I have just come back from a grid and tank-farm operator that wants a wheeled inspection robot which recharges itself without contacts at a dock. It would replace night rounds. They run the machines with their own fitters and pay for every repair. They expect to take 200 a year, each with its dock.

**Getting about**
- Paved paths, with ramps up to 15° dry and 10° wet. At least 1 m/s on the level.
- Gates 550 mm clear, wherever the cameras point, and pipework 850 mm above the ground.
- It must turn round in a 1.2 m aisle.
- Two people lift it into a van: 45 kg at most without the dock.

**Looking**
- It carries their daylight camera and thermal camera, 0.4 kg together.
- Lenses at least 550 mm above the ground when looking level.
- All-round view without unwinding, a full sweep in 8 s, and 50° up and down. The aim must hold with the power off.

**Power**
- Six hours' patrol per charge, with up to 360 W drawn. Their fleet standard is a 25.6 V battery.
- Full again within 2 h, with nobody present. Its navigation parks to ±5 mm.
- The dock stands on concrete. The site brings isolated 310 V DC and 24 V there.

**Safety**
- A stop button within reach of someone walking behind brings it to rest in 1.5 s.
- It must hold on a ramp without power, yet one person with a hand tool must be able to free a dead robot and push it.

**Conditions**
- Rain, dust and full sun, 0 to 40 °C, outside explosion zones.
- Wheels, drives and battery are changed on site with hand tools.

**Cost**
- We can win this at a making cost of about €12,000 with the dock. Processes and suppliers are open.

---

## What the ramps and gates ask

I size everything at the 45 kg limit. A 15° ramp pulls with 45 × 9.81 × sin 15° = 114 N. On two driven wheels of 240 mm that is 114 × 0.12 / 2 = 6.9 N m each. One wheel may carry half the robot, 221 N; I treble that to 660 N for kerb edges.

Six hours from a 25.6 V, 25 Ah lithium iron phosphate battery (640 Wh) allows 107 W on average. The 360 W ceiling leaves the two motors 300 W beside 60 W of electronics.

## Turning in a 1.2 m aisle

Four fixed wheels steered by skidding would be simple. On this wheelbase of 400 mm, scrubbing at a grip of 0.7 takes about 0.7 × 441 N × 0.2 m = 62 N m. Over the 308 mm track that means 200 N a side, or 24 N m at a wheel: the whole peak torque of the motor I can fit. So two rear wheels drive and steer by their speed difference, and two front wheels swivel. The robot then turns about the middle of its rear axle, and its farthest corner sweeps a radius of 524 mm.

## Getting two motors between the wheels

Each gearmotor, with planetary gearhead, brake and encoder, is 173 mm long. Only 228 mm lie between the wheel wells, so two motors in line with the axles would collide. Each motor therefore sits 75 mm from its axle, up and to one side, and a 25 mm toothed belt runs 1:1 down to the wheel. The right unit is the left one turned half round, which puts one motor ahead of the axle and the other behind. One set of pieces serves both sides.

The motor gives 12 N m rated and 24 peak at 100 rpm, or 1.26 m/s. At peak the belt pulls 24 / 0.027 = 890 N. The axle is 17 mm stainless steel in two 6003 bearings. With a side push of 0.7 × 221 = 154 N at the ground, the outer one sees about (660 × 79 + 154 × 120) / 44 + 445 = 2.05 kN, under two thirds of its static rating.

Case and lid are milled from 6061, because bearing seats and belt alignment need machined faces. The wheels are sand-cast A356: 400 a year repay a pattern but not a die.

## Front wheels meant to stay tight in the wet

Each caster has one folded 8 mm steel leg on the inboard side. The stub axle carries two 6001 bearings, and the tyre's middle lies outside both, so with the same side push the outer bearing takes (660 × 16.5 + 154 × 59) / 11 = 1.8 kN, about three quarters of its static rating. The hub is turned from PET with seats 0.1 mm under the bearing size. Nylon would take up water, swell and loosen them. Creep and heat ease the fit in PET too; the grip they leave has yet to be worked out. The stem turns in two 6003 bearings 35 mm apart, in a milled cup over the tyre.

## A body that opens for repair

A moulded shell would need large tools that 200 a year do not repay within the cost aim. I weld the body from 5052 sheet and plate in two halves. The tub, with a 4 mm floor and 2 mm outer walls, carries drives, casters, battery and receiver. The cover carries the camera mast and the stop post. They meet 75 mm above the underside on a sponge seal squeezed from 3 mm to 2.

The battery lies on the floor midway between the axles, ahead of the motors. A folded deck above it holds boards, computer, motor driver and contactors. A 3 mm channel under the roof takes the mast's six M6 screws.

## Aiming the cameras and holding them there

Direct-drive motors would aim faster, but would need brakes to hold without power. Both axes use a one-start worm on a bronze wheel, driven by a stock stepper through a 16 to 28 tooth belt. Run dry, the worms pass an estimated 28 and 24 % of the power. Their threads rise by only 1/14 and 0.8/14, or 4.1 and 3.3°, so any friction above about 0.07 keeps the wheels from driving them backwards.

- **Pan:** 0.26 N m × 1.75 × 60 × 0.28 = 7.6 N m; I rate it 4, and 7 at peak. On a 15° slope the tilted head asks 0.9 N m, and I allow about 1 more for seal and start. Two 6807 bearings 20 mm apart carry the spindle. A 100 N push at the lenses, 230 mm higher, loads them with about 1.2 kN, well inside their static rating.
- **Tilt:** 0.26 × 1.75 × 80 × 0.24 = 8.7 N m; rated 5, peak 8. The head, estimated at 3.5 kg with its middle 113 mm above the axis, asks most at 60° of tilt on a 15° slope: 3.5 × 9.81 × 0.113 × sin 75° = 3.7 N m. A pin in a groove stops the travel at 66°.

The head shell is a 173 mm length of its own 6063 extrusion, with channels for four tie rods. That is 35 m a year; milling each shell from a block would waste most of the metal. Quartz and germanium windows with small heaters face the weather, and a folded shield keeps off the sun.

## Charging through the nose

A coil under the floor would face a gap of 120 mm or need a lowering mechanism. A coil on the nose needs neither: the robot drives up until 20 to 30 mm remain. Robot and dock use the same pad housing, a milled back and a moulded ASA cover, so one mould makes 400 covers a year. The dock's pad stands on a stainless bracket with four M8 anchors, its centre 206 mm high like the robot's.

## Cables and stopping

No cable hangs outside. Power and data reach the head through a slip ring, the hollow spindle, the bored tilt shaft and a groove in the left cheek. The slip ring floats on soft mounts, so that errors of its folded bracket hardly load its bearings.

The stop button stands on a post at the tail, with its top 729 mm above the ground. On the rear slope itself it would be only about 370 mm up, and one would have to stoop for it. The post is a 50 × 40 mm aluminium tube, welded to a 6 mm foot and closed by a yellow lid that carries the button; the lead runs down inside. It stays 28 mm clear of the turning head. A push of 100 N at the button brings 100 × 0.4 = 40 N m to the foot, or 40 / 0.094 = 425 N on two of its four M4 screws. The foot reaches almost from fold to fold, to spare the middle of the 2 mm sheet; how far the slope gives is to be tested.

The button has the driver ramp the wheels to rest in 1.3 s; 1.5 s after the press two contactors open and the spring brakes close. A 5 mm key through a plugged hole in the floor frees each brake.

## Order of assembly and repair

The tub is welded first, then takes drives, casters, receiver, battery and deck. The stop post is screwed to the cover's rear slope from inside, and its lid goes on with the button. The mast is built on the bench and bolted through the roof, and the cover comes down behind the receiver.

For repair, six screws from below free the cover, which lifts off with the mast and the stop post once its leads are unplugged. A rear wheel comes off with one M8 screw. Four more screws then release the whole drive unit outward, after its cable is unplugged inside. A front wheel comes off with one M6 screw, and then its leg with one M8 screw. The battery takes longest: cover, deck and strap come off first.

## Check against the brief

- **Speed, 1 m/s:** met, 1.26 m/s.
- **Ramps:** torque met, 6.9 of 12 N m, and each 12 N m brake holds the same load. Grip on dry ramps is to be tested; the wet 10° ramp is missed for now. At 0.5 m/s and with a brisker start it would need about 0.39, and I assume 0.4, so hardly any margin would remain. The controller therefore takes every ramp steeper than 5° at 0.3 m/s at most and starts there with no more than 0.2 m/s². That adds only 45 × 0.2 = 9 N to the slope's 45 × 9.81 × sin 10° = 77 N, but it doesn't prove a margin. The rear tyres also need a softer rubber, which has to be found by pull tests on wet paving and weighed against faster wear. The model doesn't have it yet, and until then the robot isn't released for wet ramps. Only the rear wheels brake, so forward speed drops to 0.3 m/s at 5° down, and steeper ramps are descended in reverse.
- **Gate, 550 mm:** met. The body with its wheels is 368 mm wide, or 394 mm with both front wheels swung out, and the turning, tilting head sweeps 467 mm.
- **Height, 850 mm:** met, 733 mm at the worst tilt.
- **Aisle, 1.2 m:** met, 1.05 m.
- **Mass, 45 kg:** to be weighed. The estimate is 35.6 kg plus 4.7 kg for the dock; summed piece by piece the robot may reach 41.4 kg.
- **Lens height, 550 mm:** met, 643 mm.
- **View:** endless pan and 60° each way are met, but the all-round view is missed in the strip behind the stop button's post, about 16° wide from each lens, which the robot must turn to see. Either the operator agrees to that, which I have yet to ask, or the post must end below the lenses' view, which puts the button lower. A sweep takes 6 s at 60°/s; the stepper's torque at that speed is to be tested.
- **Aim without power:** the worms should lock; to be tested greased and under vibration, where friction is lowest.
- **Six hours, 360 W:** not shown. At a steady 360 W the battery lasts 640 / 360 = 1.8 h, so six hours need a round that averages 107 W at most. That average must be worked out before release, then tested on a real round, and the operator asked whether 360 W is only a peak. If it isn't, the robot needs 6 × 360 = 2160 Wh, over three times this battery.
- **Charge in 2 h:** to be tested. I estimate 16.5 A at the worst gap, or 25 / 16.5 = 1.5 h. The dock has no mechanical guide, so parking must hold the gap.
- **Stop in 1.5 s:** 1.3 s by design, to be tested. If the driver fails to ramp, the brakes close only at 1.5 s and the robot stops too late; it needs a monitor that opens the contactors early, which isn't in the model yet. The reach is met: the one button stands 33 mm inside the tail and 120 + 570 + 39 = 729 mm high, about where a walker's hand hangs. Its post hides some of the rear view.
- **Pushing a dead robot:** to be tested. Both brakes can be freed by hand, but pushing still turns both gearheads.
- **Weather, 0 to 40 °C:** seals and vents are provided; to be tested. How hot the closed body gets at 40 °C in full sun, above all round the charging battery, must first be calculated.
- **Site repair:** met with hand tools, though the battery is slow to reach.
- **€12,000:** not costed. Folded sheet, stock steppers, shared pad housings and identical drive units serve it.

Two further trade-offs are mine. There is no suspension, so one caster can lift on twisted ground. The belt-case lids reach down to 75 mm above the ground. Both stay open until the operator says how twisted its paths are and what edges cross them.

design.py (build123d, millimetres) builds the pieces and their assembly, and ends with product, the parts list, where each made piece names the folder of its shop programs. Its other words: bodies: what moves as one, the first standing still; joins: how the copies of a body hold; joints: a tree, each at 0 in the pose drawn; couples: gears, screws, belts and cables; rolls: how it runs on the floor; cables: drawn only; order: each copy with the way it comes from, and how far; show: about six seconds of the product at work; along: threaded on before the wire is fixed; beside: lies by the product; yearly: how many are made in a year; spec: the ratings, loads, sizes and flows of such a product; drives: what moves each axis. Part 1 of 5:

FILE: design.py
"""Wheeled inspection robot with a pan-tilt camera head, in front of its inductive charging dock. It faces -x."""
import math

from build123d import *


# ---- Body: heights count from its underside
LENGTH, WIDTH, HEIGHT, CLEARANCE = 640, 360, 280, 120
CHAMFER, EDGE_R, FOLD_R = 102, 4, 5
SEAM, SEAM_GAP = 75, 2
SHEET, THICK_SHEET, PLATE = 2, 3, 4
TUB_TOP, COVER_RIM = SEAM - SEAM_GAP / 2, SEAM + SEAM_GAP / 2
COVER_INSIDE = WIDTH / 2 - PLATE
FLOOR_ROUND, NOTCH_R, NOSE_JOINT = 3, 6, 42
AXLE_X, ARCH_R, WELL_Y = 146, 130, 114
ARCH_START, ARCH_STEP, ARCH_GAP = math.degrees(math.asin(PLATE / ARCH_R)), 34, SEAM_GAP
FOOT_XS, FOOT_W, FOOT_H, FOOT_L, FOOT_HOLE = (-190, -30, 296), 30, 110, 30, 20
BRIDGE_W, BRIDGE_H, BRIDGE_WINDOW, ROOF_HOLE = 220, 30, (160, 52), 152
SIDE_POCKET, SIDE_RIM, POCKET_CORNER = 2, 14, 9
STOP_HOLE, SWITCH_HOLE, SWITCH_Z, GLAND_HOLE = 22.3, 22.3, 40, 26  # 22 mm panel devices, on the stop post and the tail
STOP_X, STOP_Z, STOP_TUBE, STOP_WALL, STOP_SKIRT = 287, 570, (50, 40), 2, (31, 10)  # the post stands clear of the head's sweep and ends below its top
STOP_FOOT, STOP_LEAD, STOP_LEAD_D = (130, 110, 6), (23, 0), 20  # on the rear slope, with a hole for the button's lead
STOP_FOOT_SCREWS = [(x, y) for x in (-57, 57) for y in (-47, 47)]
ANTENNA_AT, ANTENNA_STUD, ANTENNA_L = (0, 125), 12, 12  # on the rear slope, right of the stop post
FLOOR_VENT = (-190, 0)  # the sealed body breathes through a membrane

# ---- Battery and equipment deck
BATTERY, BATTERY_X, FOAM, FOAM_T = (175, 166, 125), -52, 4, 6
TRAY_W, TRAY_LIP, TRAY_WINDOW, STRAP_W = 214, 22, 124, 50
STRAP_HOLES = [(x, y) for x in (-14, 14) for y in (-98, 98)]
DECK_FRONT, DECK_REAR, DECK_W, DECK_TOP, DECK_LIP = -238, 260, 208, 152, 18
LEG_W, LEG_FOOT, LEG_WINDOW, DECK_WINDOW = 116, 24, (70, 90), (56, 84)
CLIP_XS, CLIP_LIFT, CLIP_PITCH = (-60, 60, 215), 5, 7  # cable clips on the left lip
DECK_FEET = [(x, y) for x in (DECK_FRONT - 15, DECK_REAR + 15) for y in (-40, 40)]
BOARD, BOARD_T, BOARD_LIFT = (130, 90), 1.6, 8
BOARD_HOLES = [(x, y) for x in (-60, 0, 60) for y in (-40, 40)]
POWER_AT, CONTROL_AT = (-78, -48), (-78, 48)
DRIVER, DRIVER_AT, COMPUTER, COMPUTER_AT = (100, 140, 32), (50, 0), (100, 150, 48), (170, 0)
CONTACTOR, CONTACTOR_AT = (50, 34, 42), [(-195, -30), (-195, 12)]
RELAY, RELAY_AT, FUSE, FUSE_AT = (70, 23, 58), (-192, 70), (60, 24, 20), (-195, -76)
RESISTOR, RESISTOR_AT = (100, 20, 20), (170, 92)
CASE_HOLES = [(x, y) for x in (-40, 40) for y in (-55, 55)]
BLOCK_HOLES = [(-17, 0), (17, 0)]
UNIT_HOLES = [(u + x, v + y) for u, v in (DRIVER_AT, COMPUTER_AT) for x, y in CASE_HOLES] + [(u + x, v + y) for u, v in (*CONTACTOR_AT, RELAY_AT, FUSE_AT, RESISTOR_AT) for x, y in BLOCK_HOLES]
STANDOFFS = [(u + x, v + y) for u, v in (POWER_AT, CONTROL_AT) for x, y in BOARD_HOLES]

# ---- Drive unit: z runs outboard from the lid's inner face, x from the axle to the motor
DRIVE_LEAN, BELT_PITCH, BELT_W, PULLEY_TEETH, BELT_C = 135, 5, 25, 34, 75  # HTD 5M, 320 long
CASE_R, CASE_END, CASE_CORNER, CASE_H = 40, 111, 12, 47
POCKET_R, POCKET_H, CASE_STEP, MOTOR_WALL, MOTOR_PLATE_T = 31, 34, 37, 5, 6
SHAFT_SLOT, TENSION, CASE_THREAD = 26, 3, 12
RIM_Y = 35.5
LID_SCREWS = [(x, y) for x in (0, BELT_C) for y in (-RIM_Y, RIM_Y)]
DOWELS, DOWEL_D, DOWEL_L = [(-RIM_Y, 0), (CASE_STEP, RIM_Y)], 4, 10
TENSION_SCREWS = [(BELT_C + x, y) for x in (-22, 22) for y in (-RIM_Y, RIM_Y)]
MOUNT_SCREWS = [(2, -50), (96, -50), (74, 50), (98, 50)]
LID_T, LID_R, LID_EAR, LID_BOSS_D, LID_H = 6, 45, 59, 46, 20
MOTOR_PILOT, PILOT_PLAY, MOTOR_PCD, MOTOR_SHAFT = 28, 0.05, 44, 14
MOTOR_FACE = -(POCKET_H + MOTOR_WALL + MOTOR_PLATE_T)
AXLE_D, AXLE_BEARING_D, AXLE_BEARING_W = 17, 35, 10  # bearing 6003
AXLE_COLLAR, COLLAR_W, SLEEVE_L, AXLE_END, AXLE_THREAD = 22, 2, 16, 51, 20
AXLE_SEAL_W, AXLE_SHOULDER, AXLE_PLAY = 7, 29, 0.2  # seal 22 x 35 x 7; the end play keeps the lid from clamping the bearings
KEY_W, KEY_DEPTH, KEY_HUB = 5, 3, 2.3  # DIN 6885
AXLE_KEY_L, AXLE_KEYS = 20, (-18, 39)
SPOKE_TURN = 23 * 360 / PULLEY_TEETH

# ---- Seal under the floor round each belt case: x from the axle, y inboard from the lid
SPLASH_FRONT, SPLASH_REAR, SPLASH_DEEP, SPLASH_R = -75, 65, 64, 6
CASE_FLANK = FOAM / 2 - CASE_R * math.sqrt(2)  # where the case's sloping flank passes the middle of the squeezed gasket
CASE_GRIP, CASE_PLAY, KEY_ROOM = 1, 1, 12  # the gasket presses so far on case and lid, and the plate stands so far off
SPLASH_SCREWS = [(-68, 12), (-68, 56), (-6, 56), (57, 12), (57, 56)]

# ---- Rear wheel: z runs outboard from its back face
TYRE_D, RIM_D, WHEEL_W, TYRE_SHOULDER = 240, 208, 60, 12
SPOKES, WINDOW_ANGLE, WINDOW_R, HUB_R, SPOKE_FACE, SPOKE_R = 5, 38, 87, 37, 53, 3
WHEEL_PARTING = SPOKE_FACE - SPOKE_R
CAST_WALL, CAST_R, CAST_DRAFT, CORE_DEPTH = 5, 3, 1.5, 44
RIM_GROOVES, RIM_GROOVE_W, RIM_GROOVE_DEPTH = (6, 33), 21, 10  # air chambers under the tyre
HUB_BACK_D, HUB_BACK, HUB_FRONT, HUB_CAP_D = 52, 16, 42, 40
FINGERS, BARB, SNAP_LIFT, SNAP_W, SNAP_DEPTH, PRY_D = 3, 0.3, 0.2, 2, 0.5, 5  # the caps' fingers snap into a groove, and a notch takes a blade
HUB_CAP_T, HUB_FINGER, DISH_CAP_T, DISH_FINGER = 2, (1.5, 8), 1, (1, 5)  # a cap's rim, and the wall and width of its fingers
TREADS, TREAD_W, TREAD_DEPTH, TREAD_SLANT, TREAD_RIB = 18, 2.5, 2, 30, 34
INNER_ROW, INNER_TREAD, INNER_SLANT = 13, (1, 1.8, 16), 40  # the crown's grooves are shallow, so that the tyre strips out of its mould
WALL_RING_R, WALL_RING_DEPTH = 1.2, 0.4
WHEEL_BACK = 10

# ---- Casters
SWIVEL_X, CASTER_Y, TRAIL = -274, 118, 20
FRONT_TYRE_D, FRONT_TYRE_W, FRONT_SHOULDER, FRONT_TREAD = 118, 37, 9, (1.5, 1.2, 10)
FRONT_HUB_D, FRONT_HUB_W, FRONT_FLANGE_D, FRONT_FLANGE_T = 71, 40, 96, 2
DISH_D, DISH_FLOOR_D, DISH_DEPTH, DISH_CAP_D = 59, 50, 15, 40
PIN_D, PIN_BEARING_D, PIN_BEARING_W, PIN_SPACING = 12, 28, 8, 3  # bearing 6001
PIN_COLLAR, PIN_GROOVE, PIN_THREAD = 17, 11.5, 14  # circlip DIN 471 12 x 1
PIN_STACK = 2 * PIN_BEARING_W + PIN_SPACING
CLIP_T, CLIP_SLOT = 1, 1.1
CASTER_LEG_T, CASTER_LEG_W, CASTER_LEG_R, CROWN_Z, LEG_HOLES = 8, 32, 17, 128, (8.2, 6.2)
PIN_AT = (TRAIL, FRONT_HUB_W / 2 + COLLAR_W, FRONT_TYRE_D / 2 - CROWN_Z)
STEM_FOOT, STEM_STACK, STEM_GROOVE, STEM_THREAD = (28, 4), 45, 16.2, 14  # two bearings 6003, circlip DIN 471 17 x 1
STEM_SPACER = (17.5, 21, STEM_STACK - 2 * AXLE_BEARING_W - 0.1)
SWIVEL_WELL, SWIVEL_NOSE, SWIVEL_ROUND = 104, 40, 8.5  # a well over the tyre's sweep, flat toward the nose
SWIVEL_WALL, SWIVEL_TOP, SWIVEL_BOSS, SWIVEL_EAR, SWIVEL_THREAD = 3.5, 5, 44, 6, 10
SWIVEL_SCREWS = [(x, y) for x in (-30, 30) for y in (-52, 52)]
SWIVEL_SEAT = CROWN_Z + CASTER_LEG_T + STEM_FOOT[1] + COLLAR_W - CLEARANCE - PLATE

# ---- Turret: heights count from the roof
TURRET_D, TURRET_H, BAND_Z, BAND_H, CAP_ROUND = 196, 48, 15.5, 17, 12
BAND_D, BAND_WALL, BAND_SPIGOT, BAND_PLAY = 195, 6, 3, 0.4
TURRET_FLOOR, TURRET_INSIDE, TURRET_PCD, TURRET_BOSS_R = 5, 176, 172, 7
ORING_D, ORING_CORD, ORING_GROOVE = 187, 2, (2.8, 1.5)
CAP_TOP, CAP_INSIDE, CAP_BOSS_D, CAP_BOSS_Z = 3, 172, 112, 35
CAP_SCREWS = [(x, y) for x in (-47, 47) for y in (-15, 15)]
NECK_D, NECK_TOP, NECK_PCD, NECK_SLOT = 60, 65, 48, (14, 28, 20)
NECK_SEAL_D, NECK_SEAL_W = 80, 8  # seal 60 x 80 x 8
SPINDLE_D, SPINDLE_BORE, PAN_BEARING_D, PAN_BEARING_W, PAN_BOSS_D, PAN_BOSS_H = 35, 20, 47, 7, 56, 27  # bearing 6807
SPINDLE_SHOULDER, PAN_SEAT, NUT_THREAD, NUT_PITCH, ENCODER_SEAT = 38.5, 32, 30, 1.5, 26  # lock nut KM6
PAN_PASSAGE = PAN_BEARING_D - 4  # between the bearings
SEAT_END, RELIEF_END, THREAD_END, SPINDLE_END = -22.5, -25.5, -33, -43
PAN_KEY_L, PAN_KEY_Z = 12, -15
PLATE_X, PLATE_YS, PLATE_EAR, PLATE_WAIST, PLATE_TRAVEL = 35, (23, 57), 7, 50, 1.5  # the plate on which the pan worm slides into mesh
PLATE_SCREWS = [(x, y) for x in (-PLATE_X, PLATE_X) for y in PLATE_YS]
RING_D, RING_BORE, RING_PCD, RING_LIFT, LAMP_HOLE, LAMP_HOLE_D = 154, 120, 138, 10, (52, 0), 10  # lamp board behind the band
BRACKET_W, BRACKET_Y, BRACKET_DROP, BRACKET_TAB, BRACKET_NOSE = 44, -44, 60, 24, 22
BRACKET_SCREWS, READER_SCREWS = [(-12, -59), (12, -59)], [(-6, -27), (6, -27)]
SLIP_D, SLIP_PCD, SLIP_FLOAT = 22, 34, 1.5  # the slip ring floats on three soft mounts and follows the spindle
MOUNT_D, MOUNT_H, MOUNT_STUD, MOUNT_THREAD = 8, 8, 8, 4

# ---- Worm drive, the same for pan and tilt: x along the worm, y to the mounting face
PAN_MODULE, PAN_TEETH, TILT_MODULE, TILT_TEETH = 1, 60, 0.8, 80
WORM_D, WORM_L, WORM_SHOULDER, GEAR_W, GEAR_HOLLOW, BACKLASH, PRESSURE_ANGLE = 14, 22, 10, 8, 4, 0.04, 20
PAN_CENTRES, TILT_CENTRES = (PAN_MODULE * PAN_TEETH + WORM_D) / 2, (TILT_MODULE * TILT_TEETH + WORM_D) / 2
WORM_JOURNAL, WORM_BEARING_D, WORM_BEARING_W, WORM_CLIP_GROOVE = 6, 19, 6, 20  # bearing 626, circlip DIN 472 19 x 1
LUG_IN, LUG_HALF, CARRIER_BACK, CARRIER_FRONT, CARRIER_FACE, CARRIER_BRIDGE = 19.5, 12, -29, 27, 16, 7
SHIM_BORE, SHIM_T = 13, 0.5  # DIN 988, picked from 0.3 to 1 in steps of 0.05, so that the worm keeps under 0.05 of end play
WORM_CLIP = -LUG_IN - WORM_BEARING_W - SHIM_T - CLIP_T
CARRIER_SCREWS = [(x, z) for x in (-12, 12) for z in (-7, 7)]
STEPPER_S, STEPPER_L, STEPPER_PITCH, STEPPER_PILOT, STEPPER_SHAFT, STEPPER_X = 42.3, 40, 31, 22, 5, 22  # NEMA 17
SMALL_BELT_C, STEPPER_TEETH, WORM_TEETH, STEPPER_Z, PULLEY_END = 35.8, 16, 28, 9.5, 44  # GT2, 116 long
STEPPER_Y = -math.sqrt(SMALL_BELT_C**2 - STEPPER_Z**2)
STEPPER_HOLES = [(x * STEPPER_PITCH / 2, y * STEPPER_PITCH / 2) for x in (-1, 1) for y in (-1, 1)]
PAN_HUB_D, TILT_HUB_D, TILT_HUB_END, TILT_NOSE_D = 44, 26, -11, 19
PAN_DROP = CARRIER_FACE + PLATE

# ---- Tilt housing: the origin lies on the tilt axis
PAN_POSE, TILT_POSE, TILT_RANGE, TILT_Z = 28, 15, 60, 522
HOUSING_R, HOUSING_DROP, HOUSING_WALL, HOUSING_FLOOR, HOUSING_CORNER = 51, 58, 4, 6, 10.5
TILT_LID_T, TILT_LIP, TILT_BOSS_D = 5, 2, 36  # the lid is on the right side
TILT_LID_SCREWS = [(-42.5, -8), (42.5, -8), (-30, 30), (30, 30)]
TILT_SHAFT_D, TILT_BEARING_D, TILT_BEARING_W, TILT_SEAL_D, TILT_SEAL_W = 15, 28, 7, 24, 5  # bearing 6902
TILT_INSIDE = HOUSING_R - TILT_SEAL_W - 0.5 - TILT_BEARING_W
TILT_GEAR_Y = HOUSING_R - TILT_LID_T - CARRIER_FACE
TILT_SHAFT_L, TILT_FLATS, TILT_BORE, TILT_BORE_L, TILT_GROOVE, TILT_KEY_L = 116, 9, 9, 66, 14.3, 12
TILT_END_D, TILT_CONE = 13, 20  # flats and slot lie on ends that the seals' lips clear, and a cone of this angle opens the lips
CABLE_SLOT, CABLE_WINDOW, FLOOR_HOLE = 6, (-10, 4), (-21, 14)
STOP_PIN, STOP_R, STOP_ANGLE, STOP_GROOVE = (5, 10), 22.5, TILT_RANGE + 6, (5.5, 5)  # a pin in the lid runs in a groove of the right cheek
LID_BREATHER, LEAD_SOCKET_AT = (-37, -36), (-38, -23)
LIMIT_R, LIMIT_ANGLE, TILT_READER_Z = 29, 180 - TILT_RANGE - 7, 22.5  # the trip magnet swings below the shaft, far from the encoder, and trips 5 degrees before a switch
SENSOR_SCREWS = [(-9, TILT_READER_Z), (9, TILT_READER_Z)] + [(s * LIMIT_R * math.sin(math.radians(LIMIT_ANGLE)), LIMIT_R * math.cos(math.radians(LIMIT_ANGLE))) for s in (-1, 1)]

# ---- Cradle and head: the origin lies on the tilt axis
CHEEK_Y, CHEEK_T, CHEEK_R, CHEEK_H, CHEEK_ROUND, CRADLE_L, CRADLE_T = 51.5, 8, 18, 59, 2, 116, 8
CHEEK_POCKET, CHEEK_GROOVE, CHEEK_SCREWS, CHEEK_SCREW_Z = 6.5, 5.5, (-38, 38), 3.5
HEAD_W, HEAD_H, HEAD_FRONT, HEAD_REAR, HEAD_CHAMFER, HEAD_ROUND = 230, 92, -103, 89, 20, 30
HEAD_FLOOR = CHEEK_H + CRADLE_T
HEAD_MID, HEAD_TOP = HEAD_FLOOR + HEAD_H / 2, HEAD_FLOOR + HEAD_H
HEAD_WALL, HEAD_RIB, PORT_D = 2.5, (15, 7), 5.5  # the ports leave the M4 tie rods room for the extrusion's tolerance
PORT_BOSS = PORT_D + 2 * HEAD_WALL
PORTS = [(-101, 31.5), (101, 31.5), (-102, -33), (102, -33)]
RIB_YS, ACCESS_D, CRADLE_SEAL, CAP_BREATHER = (-28, 28), 10, (100, 80, 10), (0, -28)
HEAD_SCREWS, SHIELD_SCREWS = ([(x, y) for x in (-reach, reach) for y in RIB_YS] for reach in (40, 60))
HEAD_DOWELS = [(-40, 0), (40, 0)]
HEAD_CABLE, SLED_HOLE, SLED_HOLE_D = (0, -54.5), (0, -56.5), 14
BEZEL_T, FRAME_W, FACE_T, FACE_PLAY, BEZEL_WINDOW = 12, 11, 8, 0.2, (70, 44)
HEAD_GAP, HEAD_GASKET_T, HEAD_GASKET_W, LIMITER_D, CORD_INSET = 2, 3, 6, 8, 3.2  # seals of the head
SHELL_FRONT, SHELL_REAR = HEAD_FRONT + BEZEL_T + HEAD_GAP, HEAD_REAR - THICK_SHEET - HEAD_GAP
LENSES, LENS_D, LENS_DISH, LENS_DISH_DEPTH, PANE_D, PANE_SEAT = [(-62.5, 8), (62.5, 8)], 27, 42, 3.5, 32, 3.2
FACE_SCREWS = [(x, y) for x in (-88, 88) for y in (-16, 24)] + [(0, -26.5), (0, 26.5)]
ROD_L, ROD_IN = 190, 5
SHIELD_FRONT, SHIELD_REAR, SHIELD_FLAT, SHIELD_DROP, SHIELD_T, SHIELD_GAP = -129, 110, 201, 33.5, 1.5, 6
BUFFERS = [(x, y) for x in (-80, 75) for y in (-86, 86)]  # under the shield's corners
SLED_FRONT, SLED_REAR, SLED_W, SLED_SPAN, CAMERA_HALF = -88, 52, 80, 180, 30
SLED_TOP = HEAD_MID + LENSES[0][1] - CAMERA_HALF
CAMERA_SCREWS = [(x, y) for y, _ in LENSES for x in (-66, -36)]
VIDEO_HOLES = [(x, y) for x in (-25, 25) for y in (-17, 17)]

# ---- Charging pads: z runs out from the back face, the ports look along +x
PAD, PAD_Z, PAD_R, PAD_FLANGE, PAD_BACK_H, PAD_GASKET, PAD_H = 166, 206, 5, 10, 29, 2, 50
PAD_CUT, PAD_BOSS, PAD_BOSS_R, PAD_BOLT, PAD_EDGE, PAD_DIMPLE = 28, 65, 9, 75.5, 2, (3.5, 0.5)
PAD_WALL, PAD_INNER_CUT, PAD_FACE_T, GASKET_T, RIM_SPACER_D = 4, 38, 3, 3, 6
PAD_COVER_WALL, PAD_RIB, PAD_RIM_BOSS, MOULD_DRAFT = 2.4, 1.8, 9, 1
PAD_BOLTS = [(x * PAD_BOLT, y * PAD_BOLT) for x in (-1, 1) for y in (-1, 1)]
PAD_RIM_SCREWS = [(x * PAD_BOSS, y * PAD_BOSS) for x in (-1, 1) for y in (-1, 1)]
PAD_PORT, PAD_VENT, PAD_LAMPS = (18, 15), (40, 21), [(-17, 17), (-29, 17)]
PAD_BOARD, PAD_POST_H, PAD_GLAND = 110, 9, (0, -63)
PEDESTAL, PEDESTAL_AT = (66, 40, 7.4), (0, -2)  # takes the heat of the bridge
EARTH, EARTH_H, EARTH_THREAD, LUG_T, LUG_END, LUG_TUBE, NOSE_RING = (62, -8), 12, 7.5, 1.6, 14, 4.2, 30
NOSE_SCREWS, NOSE_THREAD, NOSE_HOLE = [(-62, -30), (62, -30)], 8, 5  # from inside the tub
NOSE_BOLTS = [(x, y) for x, y in PAD_BOLTS if y < 0]
NOSE_PLATE_H, NOSE_PLATE_T = 70, 1.5  # the receiver hangs on the tub alone, and the cover slides down behind it
PAD_POSTS = [(x, y) for x in (-48, 48) for y in (-48, 48)]
COIL, COIL_R, COIL_WIDE, COIL_T, TILE, TILE_T, TILE_GAP = 124, 40, 27, 5, 53, 5, 10
SCREEN_T, SCREEN_SCREWS = 1.5, [(71, 0), (-71, 0), (0, 71), (0, -71)]
TILES = [(x * (TILE + TILE_GAP) / 2, y * (TILE + TILE_GAP) / 2) for x in (-1, 1) for y in (-1, 1)]
SCREEN_TOP = PAD_H - PAD_FACE_T - COIL_T - TILE_T
DOCK_X, STAND_W, STAND_H, STAND_FOOT, STAND_T = -530, 186, 289, 90, 6
ANCHORS = [(x, y) for x in (-25, -70) for y in (-75, 75)]

# ---- Bought units
GEARHEAD, MOTOR, BRAKE, ENCODER = (56, 58), (57, 72), (54, 28), (44, 15)  # diameter and length
MOTOR_SHAFT_END, MOTOR_KEY_L, MOTOR_KEY_Z, MOTOR_PLUG = 34.5, 16, 23, (36, -144)
RELEASE_D, RELEASE_DEPTH = 10, 8  # a quarter turn with a 5 mm key, through the floor, frees a brake
PULLEY_FACE, PULLEY_FLANGE_D, PULLEY_RECESS = 28, 57, (24, 8)
HTD = dict(pitch=BELT_PITCH, back=1.17, land=0.57, tooth=[(0.58, 1.94), (1.07, 1.61), (1.44, 0.97), (1.8, 0)], groove=(2.16, 3.9, 2.9, 1.2))  # HTD 5M
GT2 = dict(pitch=2, back=0.38, land=0.25, tooth=[(0.22, 0.71), (0.48, 0.47), (0.68, 0)], groove=(0.75, 1.45, 1.12, 0.5))
SMALL_BELT_W, SMALL_HUB, SMALL_FACE, STEPPER_PLUG = 6, (13, 6), 7, (-12, 3)
SMALL_MID = SMALL_HUB[1] + 1 + SMALL_FACE / 2
STUDS, DATA_PLUG, STUD_L = [(-55, 95), (-55, 50)], (50, 95), 10  # the battery's terminals, on its front face
CONTACTOR_STUD, FUSE_STUD, SWITCH_BODY = 14, 22, (44, 32)
LOCK_NUT, PAN_RING, PAN_READER = (45, 7), (41, 8), (20, 11, 24)
SLIP_L, SLIP_FLANGE, SLIP_PLUG, NECK_SOCKET, LEAD_SOCKET = 26, (40, 3), (14, 12, 3), (24, 20), (8, 8, 30)
TILT_RING, TILT_READER, SENSOR_H, MAGNET = (53, 2), (26, 8), 9.5, (4, 2)
CAMERA_FRONT, CAMERA_L, CAMERA_W, BARREL = -86, 74, 50, (25, 8)
VIDEO, HEATER = (60, 44), (40, 0.5)
PANE_T, PANE_RISE, PANE_SAG, PANE_WALL, QUARTZ, GERMANIUM = 2, 4.5, 2.5, 4, 1.46, 4  # the last two are refractive indices
GAP_PAD, PORT, LAMP, BREATHER = (70, 44, 2), (19, 12), (7, 2.5), (6, 0.75, 5)
PAD_ANTENNA, PAD_ANTENNA_AT, SCREEN_HOLE_D = (35, 6, 0.4), (30, -72), 6

# ---- Sockets on the boards
POWER_PLUGS = dict(battery=(-50, -24), switch=(-8, -18), charger=(-50, 0), drives=(-50, 24), computer=(55, -24), control=(55, 0), relay=(55, 24))
CONTROL_PLUGS = dict(supply=(-56, -24), battery=(-56, -8), charger=(-56, 8), stop=(-56, 24), driver=(56, -26), pan_sensor=(56, -10), tilt=(56, 16), computer=(-30, 38), lamp=(-14, 38), pan_motor=(30, 38))
PAD_PLUGS = dict(data=(24, -47), lamps=(46, -23), port=(46, 18))
LAMP_PLUG, POLE, COIL_LEADS, BATTERY_LEADS = (63, -24), 3.6, [(-7, 40), (7, 40)], [(-5, -45), (5, -45)]
RADIOS, RADIO_PLUG, COIL_SENSOR = [(24, -34), (4, -44)], (5, 4), (-47, -16)

# ---- Fasteners
PITCH = {3: 0.5, 4: 0.7, 5: 0.8, 6: 1, 8: 1.25}
CLEAR = {3: 3.4, 4: 4.5, 5: 5.5, 6: 6.6, 8: 9}
LOOSE = 6.4  # M5 through to a welded piece
SINK = {3: 6.72, 4: 8.96, 5: 11.2}  # ISO 10642
CAP_HEAD = {3: (5.5, 2.5), 4: (7, 3), 5: (8.5, 4)}  # ISO 4762: diameter, key
BUTTON_HEAD = {3: (5.7, 2), 4: (7.6, 2.5), 5: (9.5, 3), 6: (10.5, 4), 8: (14, 5)}  # ISO 7380
CLINCH_HOLE, STANDOFF_HOLE, LEAD_IN, SPACER_L = 6.4, 4.2, 0.5, 30
SLIDE = 0.01  # of each bearing only one ring is pressed; the other slides, on g6 or in H7
STEM_SEAT, TURRET_SEAT, TILT_SEAT = (d - 0.01 for d in (AXLE_BEARING_D, PAN_BEARING_D, TILT_BEARING_D))  # bearing seats M7
AXLE_SEAT, WORM_SEAT = AXLE_BEARING_D + SLIDE, WORM_BEARING_D + SLIDE  # bearing seats H7
HUB_SEAT = PIN_BEARING_D - 0.1  # the front hub is unfilled PET, which hardly swells in the wet and so keeps its grip on the bearings
UP, DOWN = (Align.CENTER, Align.CENTER, Align.MIN), (Align.CENTER, Align.CENTER, Align.MAX)
FLIP = Rot(180, 0, 0)


def spots(points, z=0, flip=False, frame=Location()):
    """Places on a face that looks along +z, or along -z if flipped."""
    return [frame * Pos(x, y, z) * (FLIP if flip else Location()) for x, y in points]


def ring_of(d, count, start=0):
    return [(d / 2 * math.cos(a), d / 2 * math.sin(a)) for a in (math.radians(start + 360 * k / count) for k in range(count))]


def drill(d, depth, mouth=0):
    """A hole at the current places, with a 90 degree mouth of that diameter."""
    Cylinder(d / 2, depth, align=DOWN, mode=Mode.SUBTRACT)
    if mouth:
        Cone(d / 2, mouth / 2, (mouth - d) / 2, align=DOWN, mode=Mode.SUBTRACT)


def tap(d, depth):
    """A blind thread and the run-out of its core drill."""
    drill(d, depth)
    drill(d - PITCH[d], depth + 2 * PITCH[d])


def seat(d, depth):
    """A bore for a bearing, seal or spigot, with its lead-in."""
    drill(d, depth, d + 2 * LEAD_IN)


def outline(*points, plane=Plane.XY):
    """A closed sketch; a third number breaks that corner: a chamfer if positive, a radius if negative."""
    with BuildSketch() as sketch:
        with BuildLine():
            Polyline(*[p[:2] for p in points], close=True)
        make_face()
        for x, y, size in (p for p in points if len(p) == 3):
            corner = sketch.vertices().sort_by_distance((x, y, 0))[0]
            if size > 0:
                chamfer(corner, size)
            else:
                fillet(corner, -size)
    return plane * sketch.sketch


def section(*points):
    """Half the section of a round piece, as (radius, z)."""
    return outline(*points, plane=Plane.XZ)


def folded(points, t, plane, r=None):
    """The section of a sheet whose middle runs through the points, bent with an inside radius r."""
    with BuildSketch() as sketch:
        with BuildLine() as middle:
            FilletPolyline(*points, radius=(r or t) + t / 2)
        path = middle.wire()
        sweep(Plane(path @ 0, x_dir=(path % 0).cross(Vector(0, 0, 1)), z_dir=(0, 0, 1)) * Edge.make_line((-t / 2, 0), (t / 2, 0)), path)
    return plane * sketch.sketch


def keyway(bore, z0, z1):
    """The keyway of a hub, toward +x."""
    with Locations((0, 0, z0)):
        Box(bore / 2 + KEY_HUB, KEY_W, z1 - z0, align=(Align.MIN, Align.CENTER, Align.MIN), mode=Mode.SUBTRACT)


def key_seat(d, z, length):
    """The pocket of a parallel key in a shaft, toward +x."""
    with BuildSketch(Plane.YZ) as pocket:
        with Locations((0, z)):
            SlotOverall(length, KEY_W, rotation=90)
    extrude(Pos(d / 2 - KEY_DEPTH, 0, 0) * pocket.sketch, amount=KEY_DEPTH + 1, mode=Mode.SUBTRACT)


TURRET_BOLTS, RING_POSTS = ring_of(TURRET_PCD, 6, 30), ring_of(RING_PCD, 3, 90)
NECK_SCREWS, MOTOR_SCREWS, SLIP_SCREWS = ring_of(NECK_PCD, 4, 45), ring_of(MOTOR_PCD, 4, 45), ring_of(SLIP_PCD, 3, 90)
PAN_CARRIER_SCREWS = [(x, PAN_CENTRES + z) for x, z in CARRIER_SCREWS]
TILT_CARRIER_SCREWS = [(x, z - TILT_CENTRES) for x, z in CARRIER_SCREWS]
CRADLE_SCREWS = [(x, s * (CHEEK_Y + CHEEK_T / 2)) for s in (-1, 1) for x in CHEEK_SCREWS]
COVER_SCREWS = [(x, s * (COVER_INSIDE - FOOT_HOLE)) for s in (-1, 1) for x in FOOT_XS]
STRAP_SCREWS = [(BATTERY_X + x, y) for x, y in STRAP_HOLES]
SWIVELS = [(SWIVEL_X, -CASTER_Y), (SWIVEL_X, CASTER_Y)]
CASTER_SCREWS = [(u + x, v + y) for u, v in SWIVELS for x, y in SWIVEL_SCREWS]

# ---- Frames of the units; left comes before right
BODY = Pos(0, 0, CLEARANCE)
WELLS = [Pos(AXLE_X, 0, CLEARANCE) * Rot(0, 0, a) * Pos(0, -WELL_Y, 0) * Rot(90, 0, 0) for a in (0, 180)]
DRIVES = [w * Rot(0, 0, DRIVE_LEAN) for w in WELLS]
AXLES = [d * Rot(0, 0, SPOKE_TURN) for d in DRIVES]
WHEELS = [a * Pos(0, 0, WHEEL_BACK) for a in AXLES]
MOTORS = [d * Pos(BELT_C, 0, MOTOR_FACE) for d in DRIVES]
RELEASE = Rot(0, 0, 270 - DRIVE_LEAN) * Pos(BRAKE[0] / 2, 0, MOTOR_PLUG[1]) * Rot(0, 90, 0)
RELEASES = [m * RELEASE for m in MOTORS]
RELEASE_HOLES = [tuple(r.position)[:2] for r in RELEASES]
SPLASHES = [w * Rot(-90, 0, 0) for w in WELLS]
SPLASH_KEY = tuple((SPLASHES[1].inverse() * RELEASES[0]).position)[:2]
SPLASH_HOLES = [tuple(place.position)[:2] for f in SPLASHES for place in spots(SPLASH_SCREWS, frame=f)]
SWIVEL_BLOCKS = spots(SWIVELS, CLEARANCE + PLATE)
FRONT_WHEELS = [Pos(x + TRAIL, y, FRONT_TYRE_D / 2) * Rot(-math.copysign(90, y), 0, 0) for x, y in SWIVELS]
STEMS = [b * Pos(0, 0, SWIVEL_SEAT) for b in SWIVEL_BLOCKS]
PINS = [w * Pos(0, 0, -FRONT_HUB_W / 2) for w in FRONT_WHEELS]
FEET = [BODY * Pos(x, s * COVER_INSIDE, PLATE) * Rot(0, 0, 90 + 90 * s) for s in (-1, 1) for x in FOOT_XS]
PACK = BODY * Pos(BATTERY_X, 0, PLATE + SHEET)
DECK = BODY * Pos(0, 0, DECK_TOP)
SLOPE = Pos((LENGTH - CHAMFER) / 2, 0, HEIGHT - CHAMFER / 2) * Rot(0, 45, 0)
STOP = Pos(STOP_X, 0, STOP_Z) * Rot(0, 0, 90)
STOP_CAP_SIDES = [Rot(0, 0, a) * Pos(0, -STOP_TUBE[0] / 2, -7) * Rot(90, 0, 0) for a in (0, 180)]
ANTENNA = SLOPE * Pos(*ANTENNA_AT)
SWITCH = Pos(LENGTH / 2, 0, SWITCH_Z) * Rot(0, 90, 0)
TURRET = BODY * Pos(0, 0, HEIGHT)
SPINDLE = TURRET * Rot(0, 0, PAN_POSE)
PAN = Pos(0, 0, TILT_Z) * Rot(0, 0, PAN_POSE)
HEAD = PAN * Rot(0, TILT_POSE, 0)
TILT_ENDS = [PAN * Rot(0, 0, a) * Pos(0, -HOUSING_R, 0) * Rot(-90, 0, 0) for a in (0, 180)]
TILT_LID = PAN * Pos(0, HOUSING_R, 0) * Rot(90, 0, 0)
TILT_SHAFT = HEAD * Rot(-90, 0, 0)
TILT_GEAR = TILT_SHAFT * Pos(0, 0, TILT_GEAR_Y)
CHEEKS = [HEAD * Rot(0, 0, a) * Pos(0, -CHEEK_Y, 0) * Rot(90, 0, 0) for a in (0, 180)]
FACE = HEAD * Location(Plane((HEAD_FRONT, 0, HEAD_MID), (0, -1, 0), (-1, 0, 0)))
CARRIERS = [TURRET * Location(Plane((0, PAN_CENTRES, -PAN_DROP), (-1, 0, 0), (0, 1, 0))), PAN * Pos(0, TILT_GEAR_Y, -TILT_CENTRES)]
WORM_AXES = [c * Rot(0, 90, 0) for c in CARRIERS]
WORMS = [WORM_AXES[0] * Rot(0, 0, -PAN_TEETH * PAN_POSE), WORM_AXES[1] * Rot(0, 0, 180 + TILT_TEETH * TILT_POSE)]
STEPPERS = [c * Pos(STEPPER_X, STEPPER_Y, STEPPER_Z) * Rot(0, 90, 0) for c in CARRIERS]
SMALL_BELTS = [c * Location(Plane((PULLEY_END - SMALL_MID, 0, 0), (0, STEPPER_Y, STEPPER_Z), (1, 0, 0))) for c in CARRIERS]
WORM_PULLEYS, SMALL_PULLEYS = ([b * Pos(x, 0, SMALL_MID) * FLIP for b in SMALL_BELTS] for x in (0, SMALL_BELT_C))
NOSE = Location(Plane((-LENGTH / 2, 0, PAD_Z - CLEARANCE), (0, -1, 0), (-1, 0, 0)))
PADS = [BODY * NOSE * Pos(0, 0, NOSE_PLATE_T), Location(Plane((DOCK_X, 0, PAD_Z), (0, 1, 0), (1, 0, 0)))]
SIDES = [BODY * Rot(0, 0, a) * Pos(0, -COVER_INSIDE, 0) * Rot(90, 0, 0) for a in (0, 180)]
BOARDS = spots([POWER_AT, CONTROL_AT], BOARD_LIFT, frame=DECK)
BRACKET = TURRET * Pos(0, 0, SHEET - BRACKET_DROP)
SLIP = BRACKET * Pos(0, 0, MOUNT_H)
LAMP_RING = TURRET * Pos(0, 0, TURRET_FLOOR + RING_LIFT)
SLED = HEAD * Pos(0, 0, HEAD_FLOOR + HEAD_WALL)
PAD_SIDE = Location(Plane((PAD / 2, 0, 0), (0, 1, 0), (1, 0, 0)))


# ================================================================ Body
def body_side(inset=0, bottom=COVER_RIM, corner=None):
    """The body seen from its side, from the seam up."""
    x, z, slant, r = LENGTH / 2 - inset, HEIGHT - inset, CHAMFER - inset * (2 - math.sqrt(2)), -2 * corner if corner else inset - FOLD_R
    return outline((-x, bottom), (x, bottom), (x, z - slant, r), (x - slant, z, r), (slant - x, z, r), (-x, z - slant, r))


def case_outline(grow=0, start=None):
    """The belt case: round about the axle, square about the motor."""
    r, end = CASE_R + grow, CASE_END + grow
    with BuildSketch() as sketch:
        add(outline((start or 0, -r), (end, -r, -CASE_CORNER - grow), (end, r, -CASE_CORNER - grow), (start or 0, r)))
        if start is None:
            Circle(r)
    return sketch.sketch


def swivel_well(grow=0):
    with BuildSketch() as sketch:
        Circle(SWIVEL_WELL / 2 + grow)
        split(bisect_by=Plane.YZ.offset(-SWIVEL_NOSE - grow))
        fillet([v for v in sketch.vertices() if v.X < 0], SWIVEL_ROUND + grow)
    return sketch.sketch


def make_floor():
    with BuildPart() as floor:
        with BuildSketch():
            RectangleRounded(LENGTH, WIDTH, EDGE_R)
        extrude(amount=PLATE)
        fillet(floor.edges().group_by(Axis.Z)[0], FLOOR_ROUND)
        front, rear, inner = -(CASE_R + 1) * math.sqrt(2) - PLATE, CASE_R + 1, CASE_H + 1 - WELL_Y
        notch = outline((-ARCH_R, -WIDTH), (ARCH_R, -WIDTH), (ARCH_R, -WELL_Y, -NOTCH_R), (rear, -WELL_Y), (rear, inner, -3.2), (front, inner, -3.2), (front, -WELL_Y), (-ARCH_R, -WELL_Y, -NOTCH_R))
        for turn in (0, 180):  # room for a wheel and its belt case
            extrude(Pos(AXLE_X, 0) * Rot(0, 0, turn) * notch, amount=PLATE, dir=(0, 0, 1), mode=Mode.SUBTRACT)
        for place in spots(SWIVELS):
            extrude(place * swivel_well(), amount=PLATE, dir=(0, 0, 1), mode=Mode.SUBTRACT)
        with Locations(*spots(RELEASE_HOLES, flip=True)):
            drill(RELEASE_D, PLATE)
        with Locations(*spots(CASTER_SCREWS, flip=True)):
            drill(CLEAR[5], PLATE, SINK[5])
        with Locations(*spots(DECK_FEET + STRAP_SCREWS, flip=True)):
            drill(CLEAR[5], PLATE)
        with Locations(*spots(COVER_SCREWS, flip=True)):
            drill(LOOSE, PLATE)
        for d, points in ((4, SPLASH_HOLES), (BREATHER[0], [FLOOR_VENT])):  # M4, M6 x 0.75
            with Locations(*spots(points, flip=True)):
                drill(d, PLATE)
    return floor.part


def splash_outline(grow):
    """A U round the belt case, open toward the lid; it stands so far off both."""
    front, rear, inner = CASE_FLANK - grow, CASE_R + grow, CASE_H + grow
    corners = [(SPLASH_FRONT, grow, -2), (front, grow), (front, inner), (rear, inner), (rear, grow), (SPLASH_REAR, grow, -2)]
    return outline(*corners, (SPLASH_REAR, SPLASH_DEEP, -SPLASH_R), (SPLASH_FRONT, SPLASH_DEEP, -SPLASH_R))


def make_case_gasket():
    with BuildPart() as gasket:  # spacers, captive in its holes, let it be squeezed by a third
        with BuildSketch():
            add(splash_outline(-CASE_GRIP))
            with Locations(*SPLASH_SCREWS):
                Circle(RIM_SPACER_D / 2 - 0.1, mode=Mode.SUBTRACT)
            with Locations(SPLASH_KEY):
                Circle(KEY_ROOM / 2, mode=Mode.SUBTRACT)
        extrude(amount=FOAM_T, dir=(0, 0, 1))
    return gasket.part


def make_splash_plate():
    with BuildPart() as plate:
        extrude(splash_outline(CASE_PLAY), amount=SHEET, dir=(0, 0, 1))
        for d, points in ((CLEAR[4], SPLASH_SCREWS), (RELEASE_D, [SPLASH_KEY])):
            with Locations(*spots(points, SHEET)):
                drill(d, SHEET)
    return plate.part


def tub_wall(end):
    """The tub's wall from one wheel arch round the nose (-1) or the tail (1) to the other."""
    with BuildPart() as wall:
        with BuildSketch(Plane.XY.offset(PLATE)):
            RectangleRounded(LENGTH, WIDTH, EDGE_R)
            RectangleRounded(LENGTH - 2 * SHEET, WIDTH - 2 * SHEET, EDGE_R - SHEET, mode=Mode.SUBTRACT)
        extrude(amount=TUB_TOP - PLATE)
        with Locations(Pos(AXLE_X, 0, 0) * Rot(90, 0, 0)):
            Cylinder(ARCH_R, 2 * WIDTH, mode=Mode.SUBTRACT)
        split(bisect_by=Plane((AXLE_X, 0, 0), z_dir=(end, 0, 0)))
    return wall.part


def tub_front(side):
    """The two halves are butt-welded behind the receiver"""
    with BuildPart() as nose:
        add(tub_wall(-1))
        split(bisect_by=Plane((0, NOSE_JOINT, 0), z_dir=(0, side, 0)))
        for d, points in ((CLINCH_HOLE, NOSE_BOLTS), (NOSE_HOLE, NOSE_SCREWS), (GLAND_HOLE, [PAD_GLAND])):
            with Locations(*spots(points, frame=NOSE)):
                drill(d, SHEET)
    return nose.part


def make_nose_plate():
    with BuildPart() as plate:
        with BuildSketch(), Locations((0, (NOSE_PLATE_H - PAD) / 2)):
            RectangleRounded(PAD, NOSE_PLATE_H, PAD_R)
        extrude(amount=NOSE_PLATE_T)
        for d, points in ((LOOSE, NOSE_BOLTS), (NOSE_HOLE, NOSE_SCREWS), (GLAND_HOLE, [PAD_GLAND])):
            with Locations(*spots(points, NOSE_PLATE_T)):
                drill(d, NOSE_PLATE_T)
    return plate.part


def make_tub_left():
    return tub_front(-1)


def make_tub_right():
    return tub_front(1)


def make_tub_tail():
    with BuildPart() as tail:
        add(tub_wall(1))
        with Locations(SWITCH):
            drill(SWITCH_HOLE, SHEET)
    return tail.part


def make_well_wall():
    with BuildPart() as wall:
        with BuildSketch():
            Circle(ARCH_R)
            split(bisect_by=Plane.ZX.offset(PLATE))
            add(Rot(0, 0, DRIVE_LEAN) * case_outline(1), mode=Mode.SUBTRACT)
        extrude(amount=-PLATE)
        with Locations(*spots(MOUNT_SCREWS, frame=Rot(0, 0, DRIVE_LEAN))):
            drill(CLINCH_HOLE, PLATE)
    return wall.part


def make_well_arch():
    with BuildPart() as arch:
        for start, sweep_angle, reach in ((ARCH_START, 180 - 2 * ARCH_START, COVER_INSIDE - ARCH_GAP), (ARCH_START, ARCH_STEP - ARCH_START, WIDTH / 2 - SHEET), (180 - ARCH_STEP, ARCH_STEP - ARCH_START, WIDTH / 2 - SHEET)):
            strip = section((ARCH_R, -PLATE), (ARCH_R + SHEET, -PLATE), (ARCH_R + SHEET, reach - WELL_Y), (ARCH_R, reach - WELL_Y))
            revolve(Rot(0, 0, start) * strip, Axis.Z, sweep_angle)  # its ends reach out to the tub; its crown stays inside the cover
    return arch.part


def make_cover_side_left():
    with BuildPart() as side:
        with BuildSketch(Plane.XY.offset(-1)):
            add(body_side(bottom=0))
            with Locations((AXLE_X, 0)):
                Circle(ARCH_R, mode=Mode.SUBTRACT)
        extrude(amount=PLATE + 1)
        fillet([e for e in side.edges().group_by(Axis.Z)[-1] if e.center().Y > 1], EDGE_R)
        with Locations((0, COVER_RIM, 0)):
            Box(2 * LENGTH, HEIGHT, 2 * PLATE, align=(Align.CENTER, Align.MIN, Align.MIN), mode=Mode.INTERSECT)
        with BuildSketch():  # thinned from inside, between the lands for the welds
            add(body_side(SIDE_RIM, COVER_RIM + SIDE_RIM, POCKET_CORNER))
            with Locations((AXLE_X, 0)):
                Circle(ARCH_R + SIDE_RIM, mode=Mode.SUBTRACT)
            with Locations(*[(x, 0) for x in FOOT_XS]):
                Rectangle(FOOT_W + SIDE_RIM, 2 * (FOOT_H + SIDE_RIM), mode=Mode.SUBTRACT)
            with Locations((-BRIDGE_W / 2, HEIGHT), (BRIDGE_W / 2, HEIGHT)):
                Rectangle(2 * SIDE_RIM, 2 * (BRIDGE_H + SIDE_RIM), mode=Mode.SUBTRACT)
            offset(amount=-POCKET_CORNER, kind=Kind.INTERSECTION)
            offset(amount=POCKET_CORNER)
        extrude(amount=SIDE_POCKET, dir=(0, 0, 1), mode=Mode.SUBTRACT)
    return side.part


def make_cover_side_right():
    with BuildPart() as side:
        add(make_cover_side_left())
        mirror(about=Plane.YZ, mode=Mode.REPLACE)
    return side.part

def make_cover_roof():
    with BuildPart() as roof:
        with BuildSketch(Plane.XZ):
            add(body_side())
            add(body_side(SHEET, 0), mode=Mode.SUBTRACT)
        extrude(amount=COVER_INSIDE, both=True)
        with Locations((0, 0, HEIGHT)):
            drill(ROOF_HOLE, SHEET)
        with Locations(*spots(TURRET_BOLTS, HEIGHT)):
            drill(CLEAR[6], SHEET)
        with Locations(SLOPE * Pos(*STOP_LEAD, 1)):
            drill(STOP_LEAD_D, SHEET + 2)
        with Locations(*spots(STOP_FOOT_SCREWS, 1, frame=SLOPE)):
            drill(CLEAR[4], SHEET + 2)
        with Locations(ANTENNA * Pos(0, 0, 1)):
            drill(ANTENNA_STUD + 0.3, SHEET + 2)
    return roof.part


def make_stop_foot():
    with BuildPart() as foot:
        with BuildSketch():
            RectangleRounded(*STOP_FOOT[:2], 8)
        extrude(amount=STOP_FOOT[2])
        for d, points in ((4, STOP_FOOT_SCREWS), (STOP_LEAD_D, [STOP_LEAD])):
            with Locations(*spots(points, STOP_FOOT[2])):
                drill(d, STOP_FOOT[2])
    return foot.part


def make_stop_post():
    """A tube, mitred to its foot; the button's lead runs down inside."""
    x, y = STOP_TUBE
    with BuildPart() as post:
        with BuildSketch(Plane.XY.offset(HEIGHT - CHAMFER)), Locations((STOP_X, 0)):
            RectangleRounded(x, y, STOP_WALL + 1)
            RectangleRounded(x - 2 * STOP_WALL, y - 2 * STOP_WALL, 1, mode=Mode.SUBTRACT)
        extrude(amount=STOP_Z - SHEET - HEIGHT + CHAMFER)
        with Locations(SLOPE * Pos(0, 0, STOP_FOOT[2])):
            Box(LENGTH, WIDTH, HEIGHT, align=DOWN, mode=Mode.SUBTRACT)
        with Locations(*[STOP * side for side in STOP_CAP_SIDES]):
            drill(CLEAR[4], STOP_WALL)
    return post.part


def make_stop_cap():
    """The post's lid carries the button; two screws hold its skirt."""
    (y, x), (bore, drop), gap = STOP_TUBE, STOP_SKIRT, 2 * STOP_WALL + 0.2
    with BuildPart() as lid:
        with BuildSketch():
            RectangleRounded(x, y, STOP_WALL + 1)
        extrude(amount=-SHEET)
        with BuildSketch(Plane.XY.offset(-SHEET)):
            RectangleRounded(x - gap, y - gap, 1)
            Circle(bore / 2, mode=Mode.SUBTRACT)
        extrude(amount=-drop)
        drill(STOP_HOLE, SHEET)
        with Locations(*STOP_CAP_SIDES):
            drill(4, (y - bore) / 2 + 1)
    return lid.part


def make_bridge():
    x, z = (BRIDGE_W - THICK_SHEET) / 2, -THICK_SHEET / 2
    with BuildPart() as bridge:
        extrude(folded([(-x, -BRIDGE_H), (-x, z), (x, z), (x, -BRIDGE_H)], THICK_SHEET, Plane.XZ, PLATE), amount=COVER_INSIDE, both=True)
        drill(ROOF_HOLE, THICK_SHEET)
        with BuildSketch(), GridLocations(0, WIDTH - 2 * BRIDGE_WINDOW[1], 1, 2):
            RectangleRounded(*BRIDGE_WINDOW, 12)
        extrude(amount=-THICK_SHEET, mode=Mode.SUBTRACT)
        with Locations(*spots(TURRET_BOLTS)):
            drill(CLEAR[6], THICK_SHEET)
    return bridge.part


def make_cover_foot():
    m = THICK_SHEET / 2
    with BuildPart() as foot:
        extrude(folded([(m, FOOT_H), (m, m), (FOOT_L, m)], THICK_SHEET, Plane.YZ, PLATE), amount=FOOT_W / 2, both=True)
        with Locations((0, FOOT_HOLE, THICK_SHEET)):
            drill(CLINCH_HOLE, THICK_SHEET)
    return foot.part


def make_battery_tray():
    x, z = BATTERY[0] / 2 + 1.5 * SHEET, -SHEET / 2
    with BuildPart() as tray:
        extrude(folded([(-x, TRAY_LIP), (-x, z), (x, z), (x, TRAY_LIP)], SHEET, Plane.XZ), amount=TRAY_W / 2, both=True)
        with BuildSketch():
            RectangleRounded(TRAY_WINDOW, TRAY_WINDOW, 12)
        extrude(amount=-SHEET, mode=Mode.SUBTRACT)
        with Locations(*spots(STRAP_HOLES)):
            drill(CLEAR[5], SHEET)
    return tray.part


def make_battery_strap():
    y, m, top = BATTERY[1] / 2 + 0.5 + SHEET / 2, SHEET / 2, BATTERY[2] + FOAM + SHEET / 2
    with BuildPart() as strap:
        extrude(folded([(-TRAY_W / 2, m), (-y, m), (-y, top), (y, top), (y, m), (TRAY_W / 2, m)], SHEET, Plane.YZ), amount=STRAP_W / 2, both=True)
        with Locations(*spots(STRAP_HOLES, SHEET)):
            drill(CLINCH_HOLE, SHEET)
    return strap.part


def make_battery_pad():
    with BuildPart() as pad:  # the strap squeezes it by a third
        with BuildSketch():
            RectangleRounded(STRAP_W - 4, BATTERY[1] - 16, 3)
        extrude(amount=FOAM_T)
    return pad.part


def make_deck():
    m, low, y = SHEET / 2, PLATE + SHEET / 2 - DECK_TOP, (DECK_W - SHEET) / 2
    with BuildPart() as deck:
        legs = [(DECK_FRONT - LEG_FOOT, low), (DECK_FRONT, low), (DECK_FRONT, -m), (DECK_REAR, -m), (DECK_REAR, low), (DECK_REAR + LEG_FOOT, low)]
        extrude(folded(legs, SHEET, Plane.XZ), amount=LEG_W / 2, both=True)
        lips = folded([(-y, -DECK_LIP), (-y, -m), (y, -m), (y, -DECK_LIP)], SHEET, Plane.YZ.offset(DECK_FRONT + 10))
        extrude(lips, amount=DECK_REAR - DECK_FRONT - 20, dir=(1, 0, 0))
        with BuildSketch(Plane.YZ):  # a cable window in each leg
            with Locations((0, low / 2)):
                RectangleRounded(*LEG_WINDOW, 12)
        extrude(amount=LENGTH, both=True, mode=Mode.SUBTRACT)
        with BuildSketch(), Locations(DRIVER_AT, COMPUTER_AT):
            RectangleRounded(*DECK_WINDOW, 12)
        extrude(amount=-SHEET, mode=Mode.SUBTRACT)
        with Locations(*spots(DECK_FEET, low + m)):
            drill(CLINCH_HOLE, SHEET)
        with Locations(*spots(UNIT_HOLES)):
            drill(CLEAR[4], SHEET)
        with Locations(*spots(STANDOFFS)):
            drill(STANDOFF_HOLE, SHEET)
    return deck.part


def bare_board(size, holes, leads=()):
    with BuildPart() as board:
        with BuildSketch():
            RectangleRounded(*size, 3)
            with Locations(*holes):
                Circle(1.6, mode=Mode.SUBTRACT)
            for lead in leads:
                with Locations(lead):
                    Circle(2.2, mode=Mode.SUBTRACT)
        extrude(amount=BOARD_T)
    return board.part


def make_power_board():
    return bare_board(BOARD, BOARD_HOLES)


def make_control_board():
    return bare_board(BOARD, BOARD_HOLES)


# ================================================================ Drive unit and rear wheel
def make_belt_case():
    with BuildPart() as case:
        extrude(case_outline(), amount=CASE_H, dir=(0, 0, -1))
        with Locations((CASE_STEP, 0, -POCKET_H - MOTOR_WALL)):  # the step on which the motor plate slides
            Box(CASE_END, 3 * CASE_R, CASE_H, align=(Align.MIN, Align.CENTER, Align.MAX), mode=Mode.SUBTRACT)
        with BuildSketch():
            SlotCenterPoint(((BELT_C + 1) / 2, 0), (0, 0), 2 * POCKET_R)
        extrude(amount=-POCKET_H, mode=Mode.SUBTRACT)
        with BuildSketch():
            with Locations((BELT_C, 0)):
                SlotCenterToCenter(TENSION, SHAFT_SLOT)
        extrude(amount=-CASE_H, mode=Mode.SUBTRACT)
        with Locations((0, 0, -POCKET_H)):
            seat(AXLE_SEAT, AXLE_BEARING_W + AXLE_PLAY)
            drill(AXLE_SHOULDER, AXLE_BEARING_W + 1)
        with Locations(*spots(LID_SCREWS), *spots(TENSION_SCREWS, -POCKET_H - MOTOR_WALL, True)):
            tap(4, CASE_THREAD)
        with Locations(*spots(DOWELS)):
            drill(DOWEL_D, DOWEL_L / 2 + 1)
    return case.part


def make_case_lid():
    with BuildPart() as lid:
        with BuildSketch():
            Circle(LID_R)
            add(outline((-10, 0), (-10, -LID_EAR, -9), (CASE_END + 3, -LID_EAR, -20), (CASE_END + 3, LID_EAR, -20), (62, LID_EAR, -7), (62, LID_R, -NOTCH_R), (0, LID_R), (0, 0)))
            fillet([v for v in vertices() if abs(v.X + 10) < 0.01 and abs(math.hypot(v.X, v.Y) - LID_R) < 0.01], NOTCH_R)
        extrude(amount=LID_T)
        Cylinder(LID_BOSS_D / 2, LID_H, align=UP)
        with Locations(FLIP):
            seat(AXLE_SEAT, AXLE_BEARING_W)
            drill(AXLE_SHOULDER, LID_H)
        with Locations((0, 0, LID_H)):
            seat(AXLE_BEARING_D, AXLE_SEAL_W + 0.5)
        with Locations(*spots(LID_SCREWS, LID_T)):
            drill(CLEAR[4], LID_T, SINK[4])
        with Locations(*spots(MOUNT_SCREWS, LID_T)):
            drill(CLEAR[5], LID_T, SINK[5])
        with Locations(*spots(DOWELS, LID_T)):
            drill(DOWEL_D + 0.03, LID_T)
    return lid.part


def make_motor_plate():
    with BuildPart() as plate:
        with BuildSketch():
            RectangleRounded(2 * (CASE_END - BELT_C), 2 * CASE_R, CASE_CORNER)
            with Locations(*[(x - BELT_C, y) for x, y in TENSION_SCREWS]):
                SlotCenterToCenter(TENSION, CLEAR[4], mode=Mode.SUBTRACT)
        extrude(amount=MOTOR_PLATE_T)
        with Locations(FLIP):
            seat(MOTOR_PILOT + PILOT_PLAY, MOTOR_PLATE_T)
        with Locations(*spots(MOTOR_SCREWS, MOTOR_PLATE_T)):
            drill(CLEAR[5], MOTOR_PLATE_T, SINK[5])
    return plate.part


def make_axle():
    r, c, inner = AXLE_D / 2, AXLE_COLLAR / 2, -POCKET_H - AXLE_BEARING_W
    with BuildPart() as axle:
        revolve(section((0, inner), (r, inner, LEAD_IN), (r, -COLLAR_W), (c, -COLLAR_W), (c, 0), (r, 0), (r, AXLE_END, LEAD_IN), (0, AXLE_END)), Axis.Z)
        with Locations((0, 0, AXLE_END)):
            tap(8, AXLE_THREAD)
        for z in AXLE_KEYS:
            key_seat(AXLE_D, z, AXLE_KEY_L)
    return axle.part


def make_seal_sleeve():
    bore, r = AXLE_D / 2 + 0.01, AXLE_COLLAR / 2
    with BuildPart() as sleeve:
        revolve(section((bore, 0), (r, 0, LEAD_IN), (r, SLEEVE_L, LEAD_IN), (bore, SLEEVE_L, LEAD_IN)), Axis.Z)
    return sleeve.part


def sector(inner, outer, angle, inset, r):
    """A piece of a ring about +x with round corners; its flanks stand in by inset."""
    a = math.radians(angle / 2)
    tip = inset / math.sin(a)
    with BuildSketch() as sketch:
        Circle(outer - inset)
        Circle(inner + inset, mode=Mode.SUBTRACT)
        Polygon((tip, 0), (tip + 2 * outer * math.cos(a), -2 * outer * math.sin(a)), (tip + 2 * outer * math.cos(a), 2 * outer * math.sin(a)), align=None, mode=Mode.INTERSECT)
        fillet(sketch.vertices(), r)
    return sketch.sketch
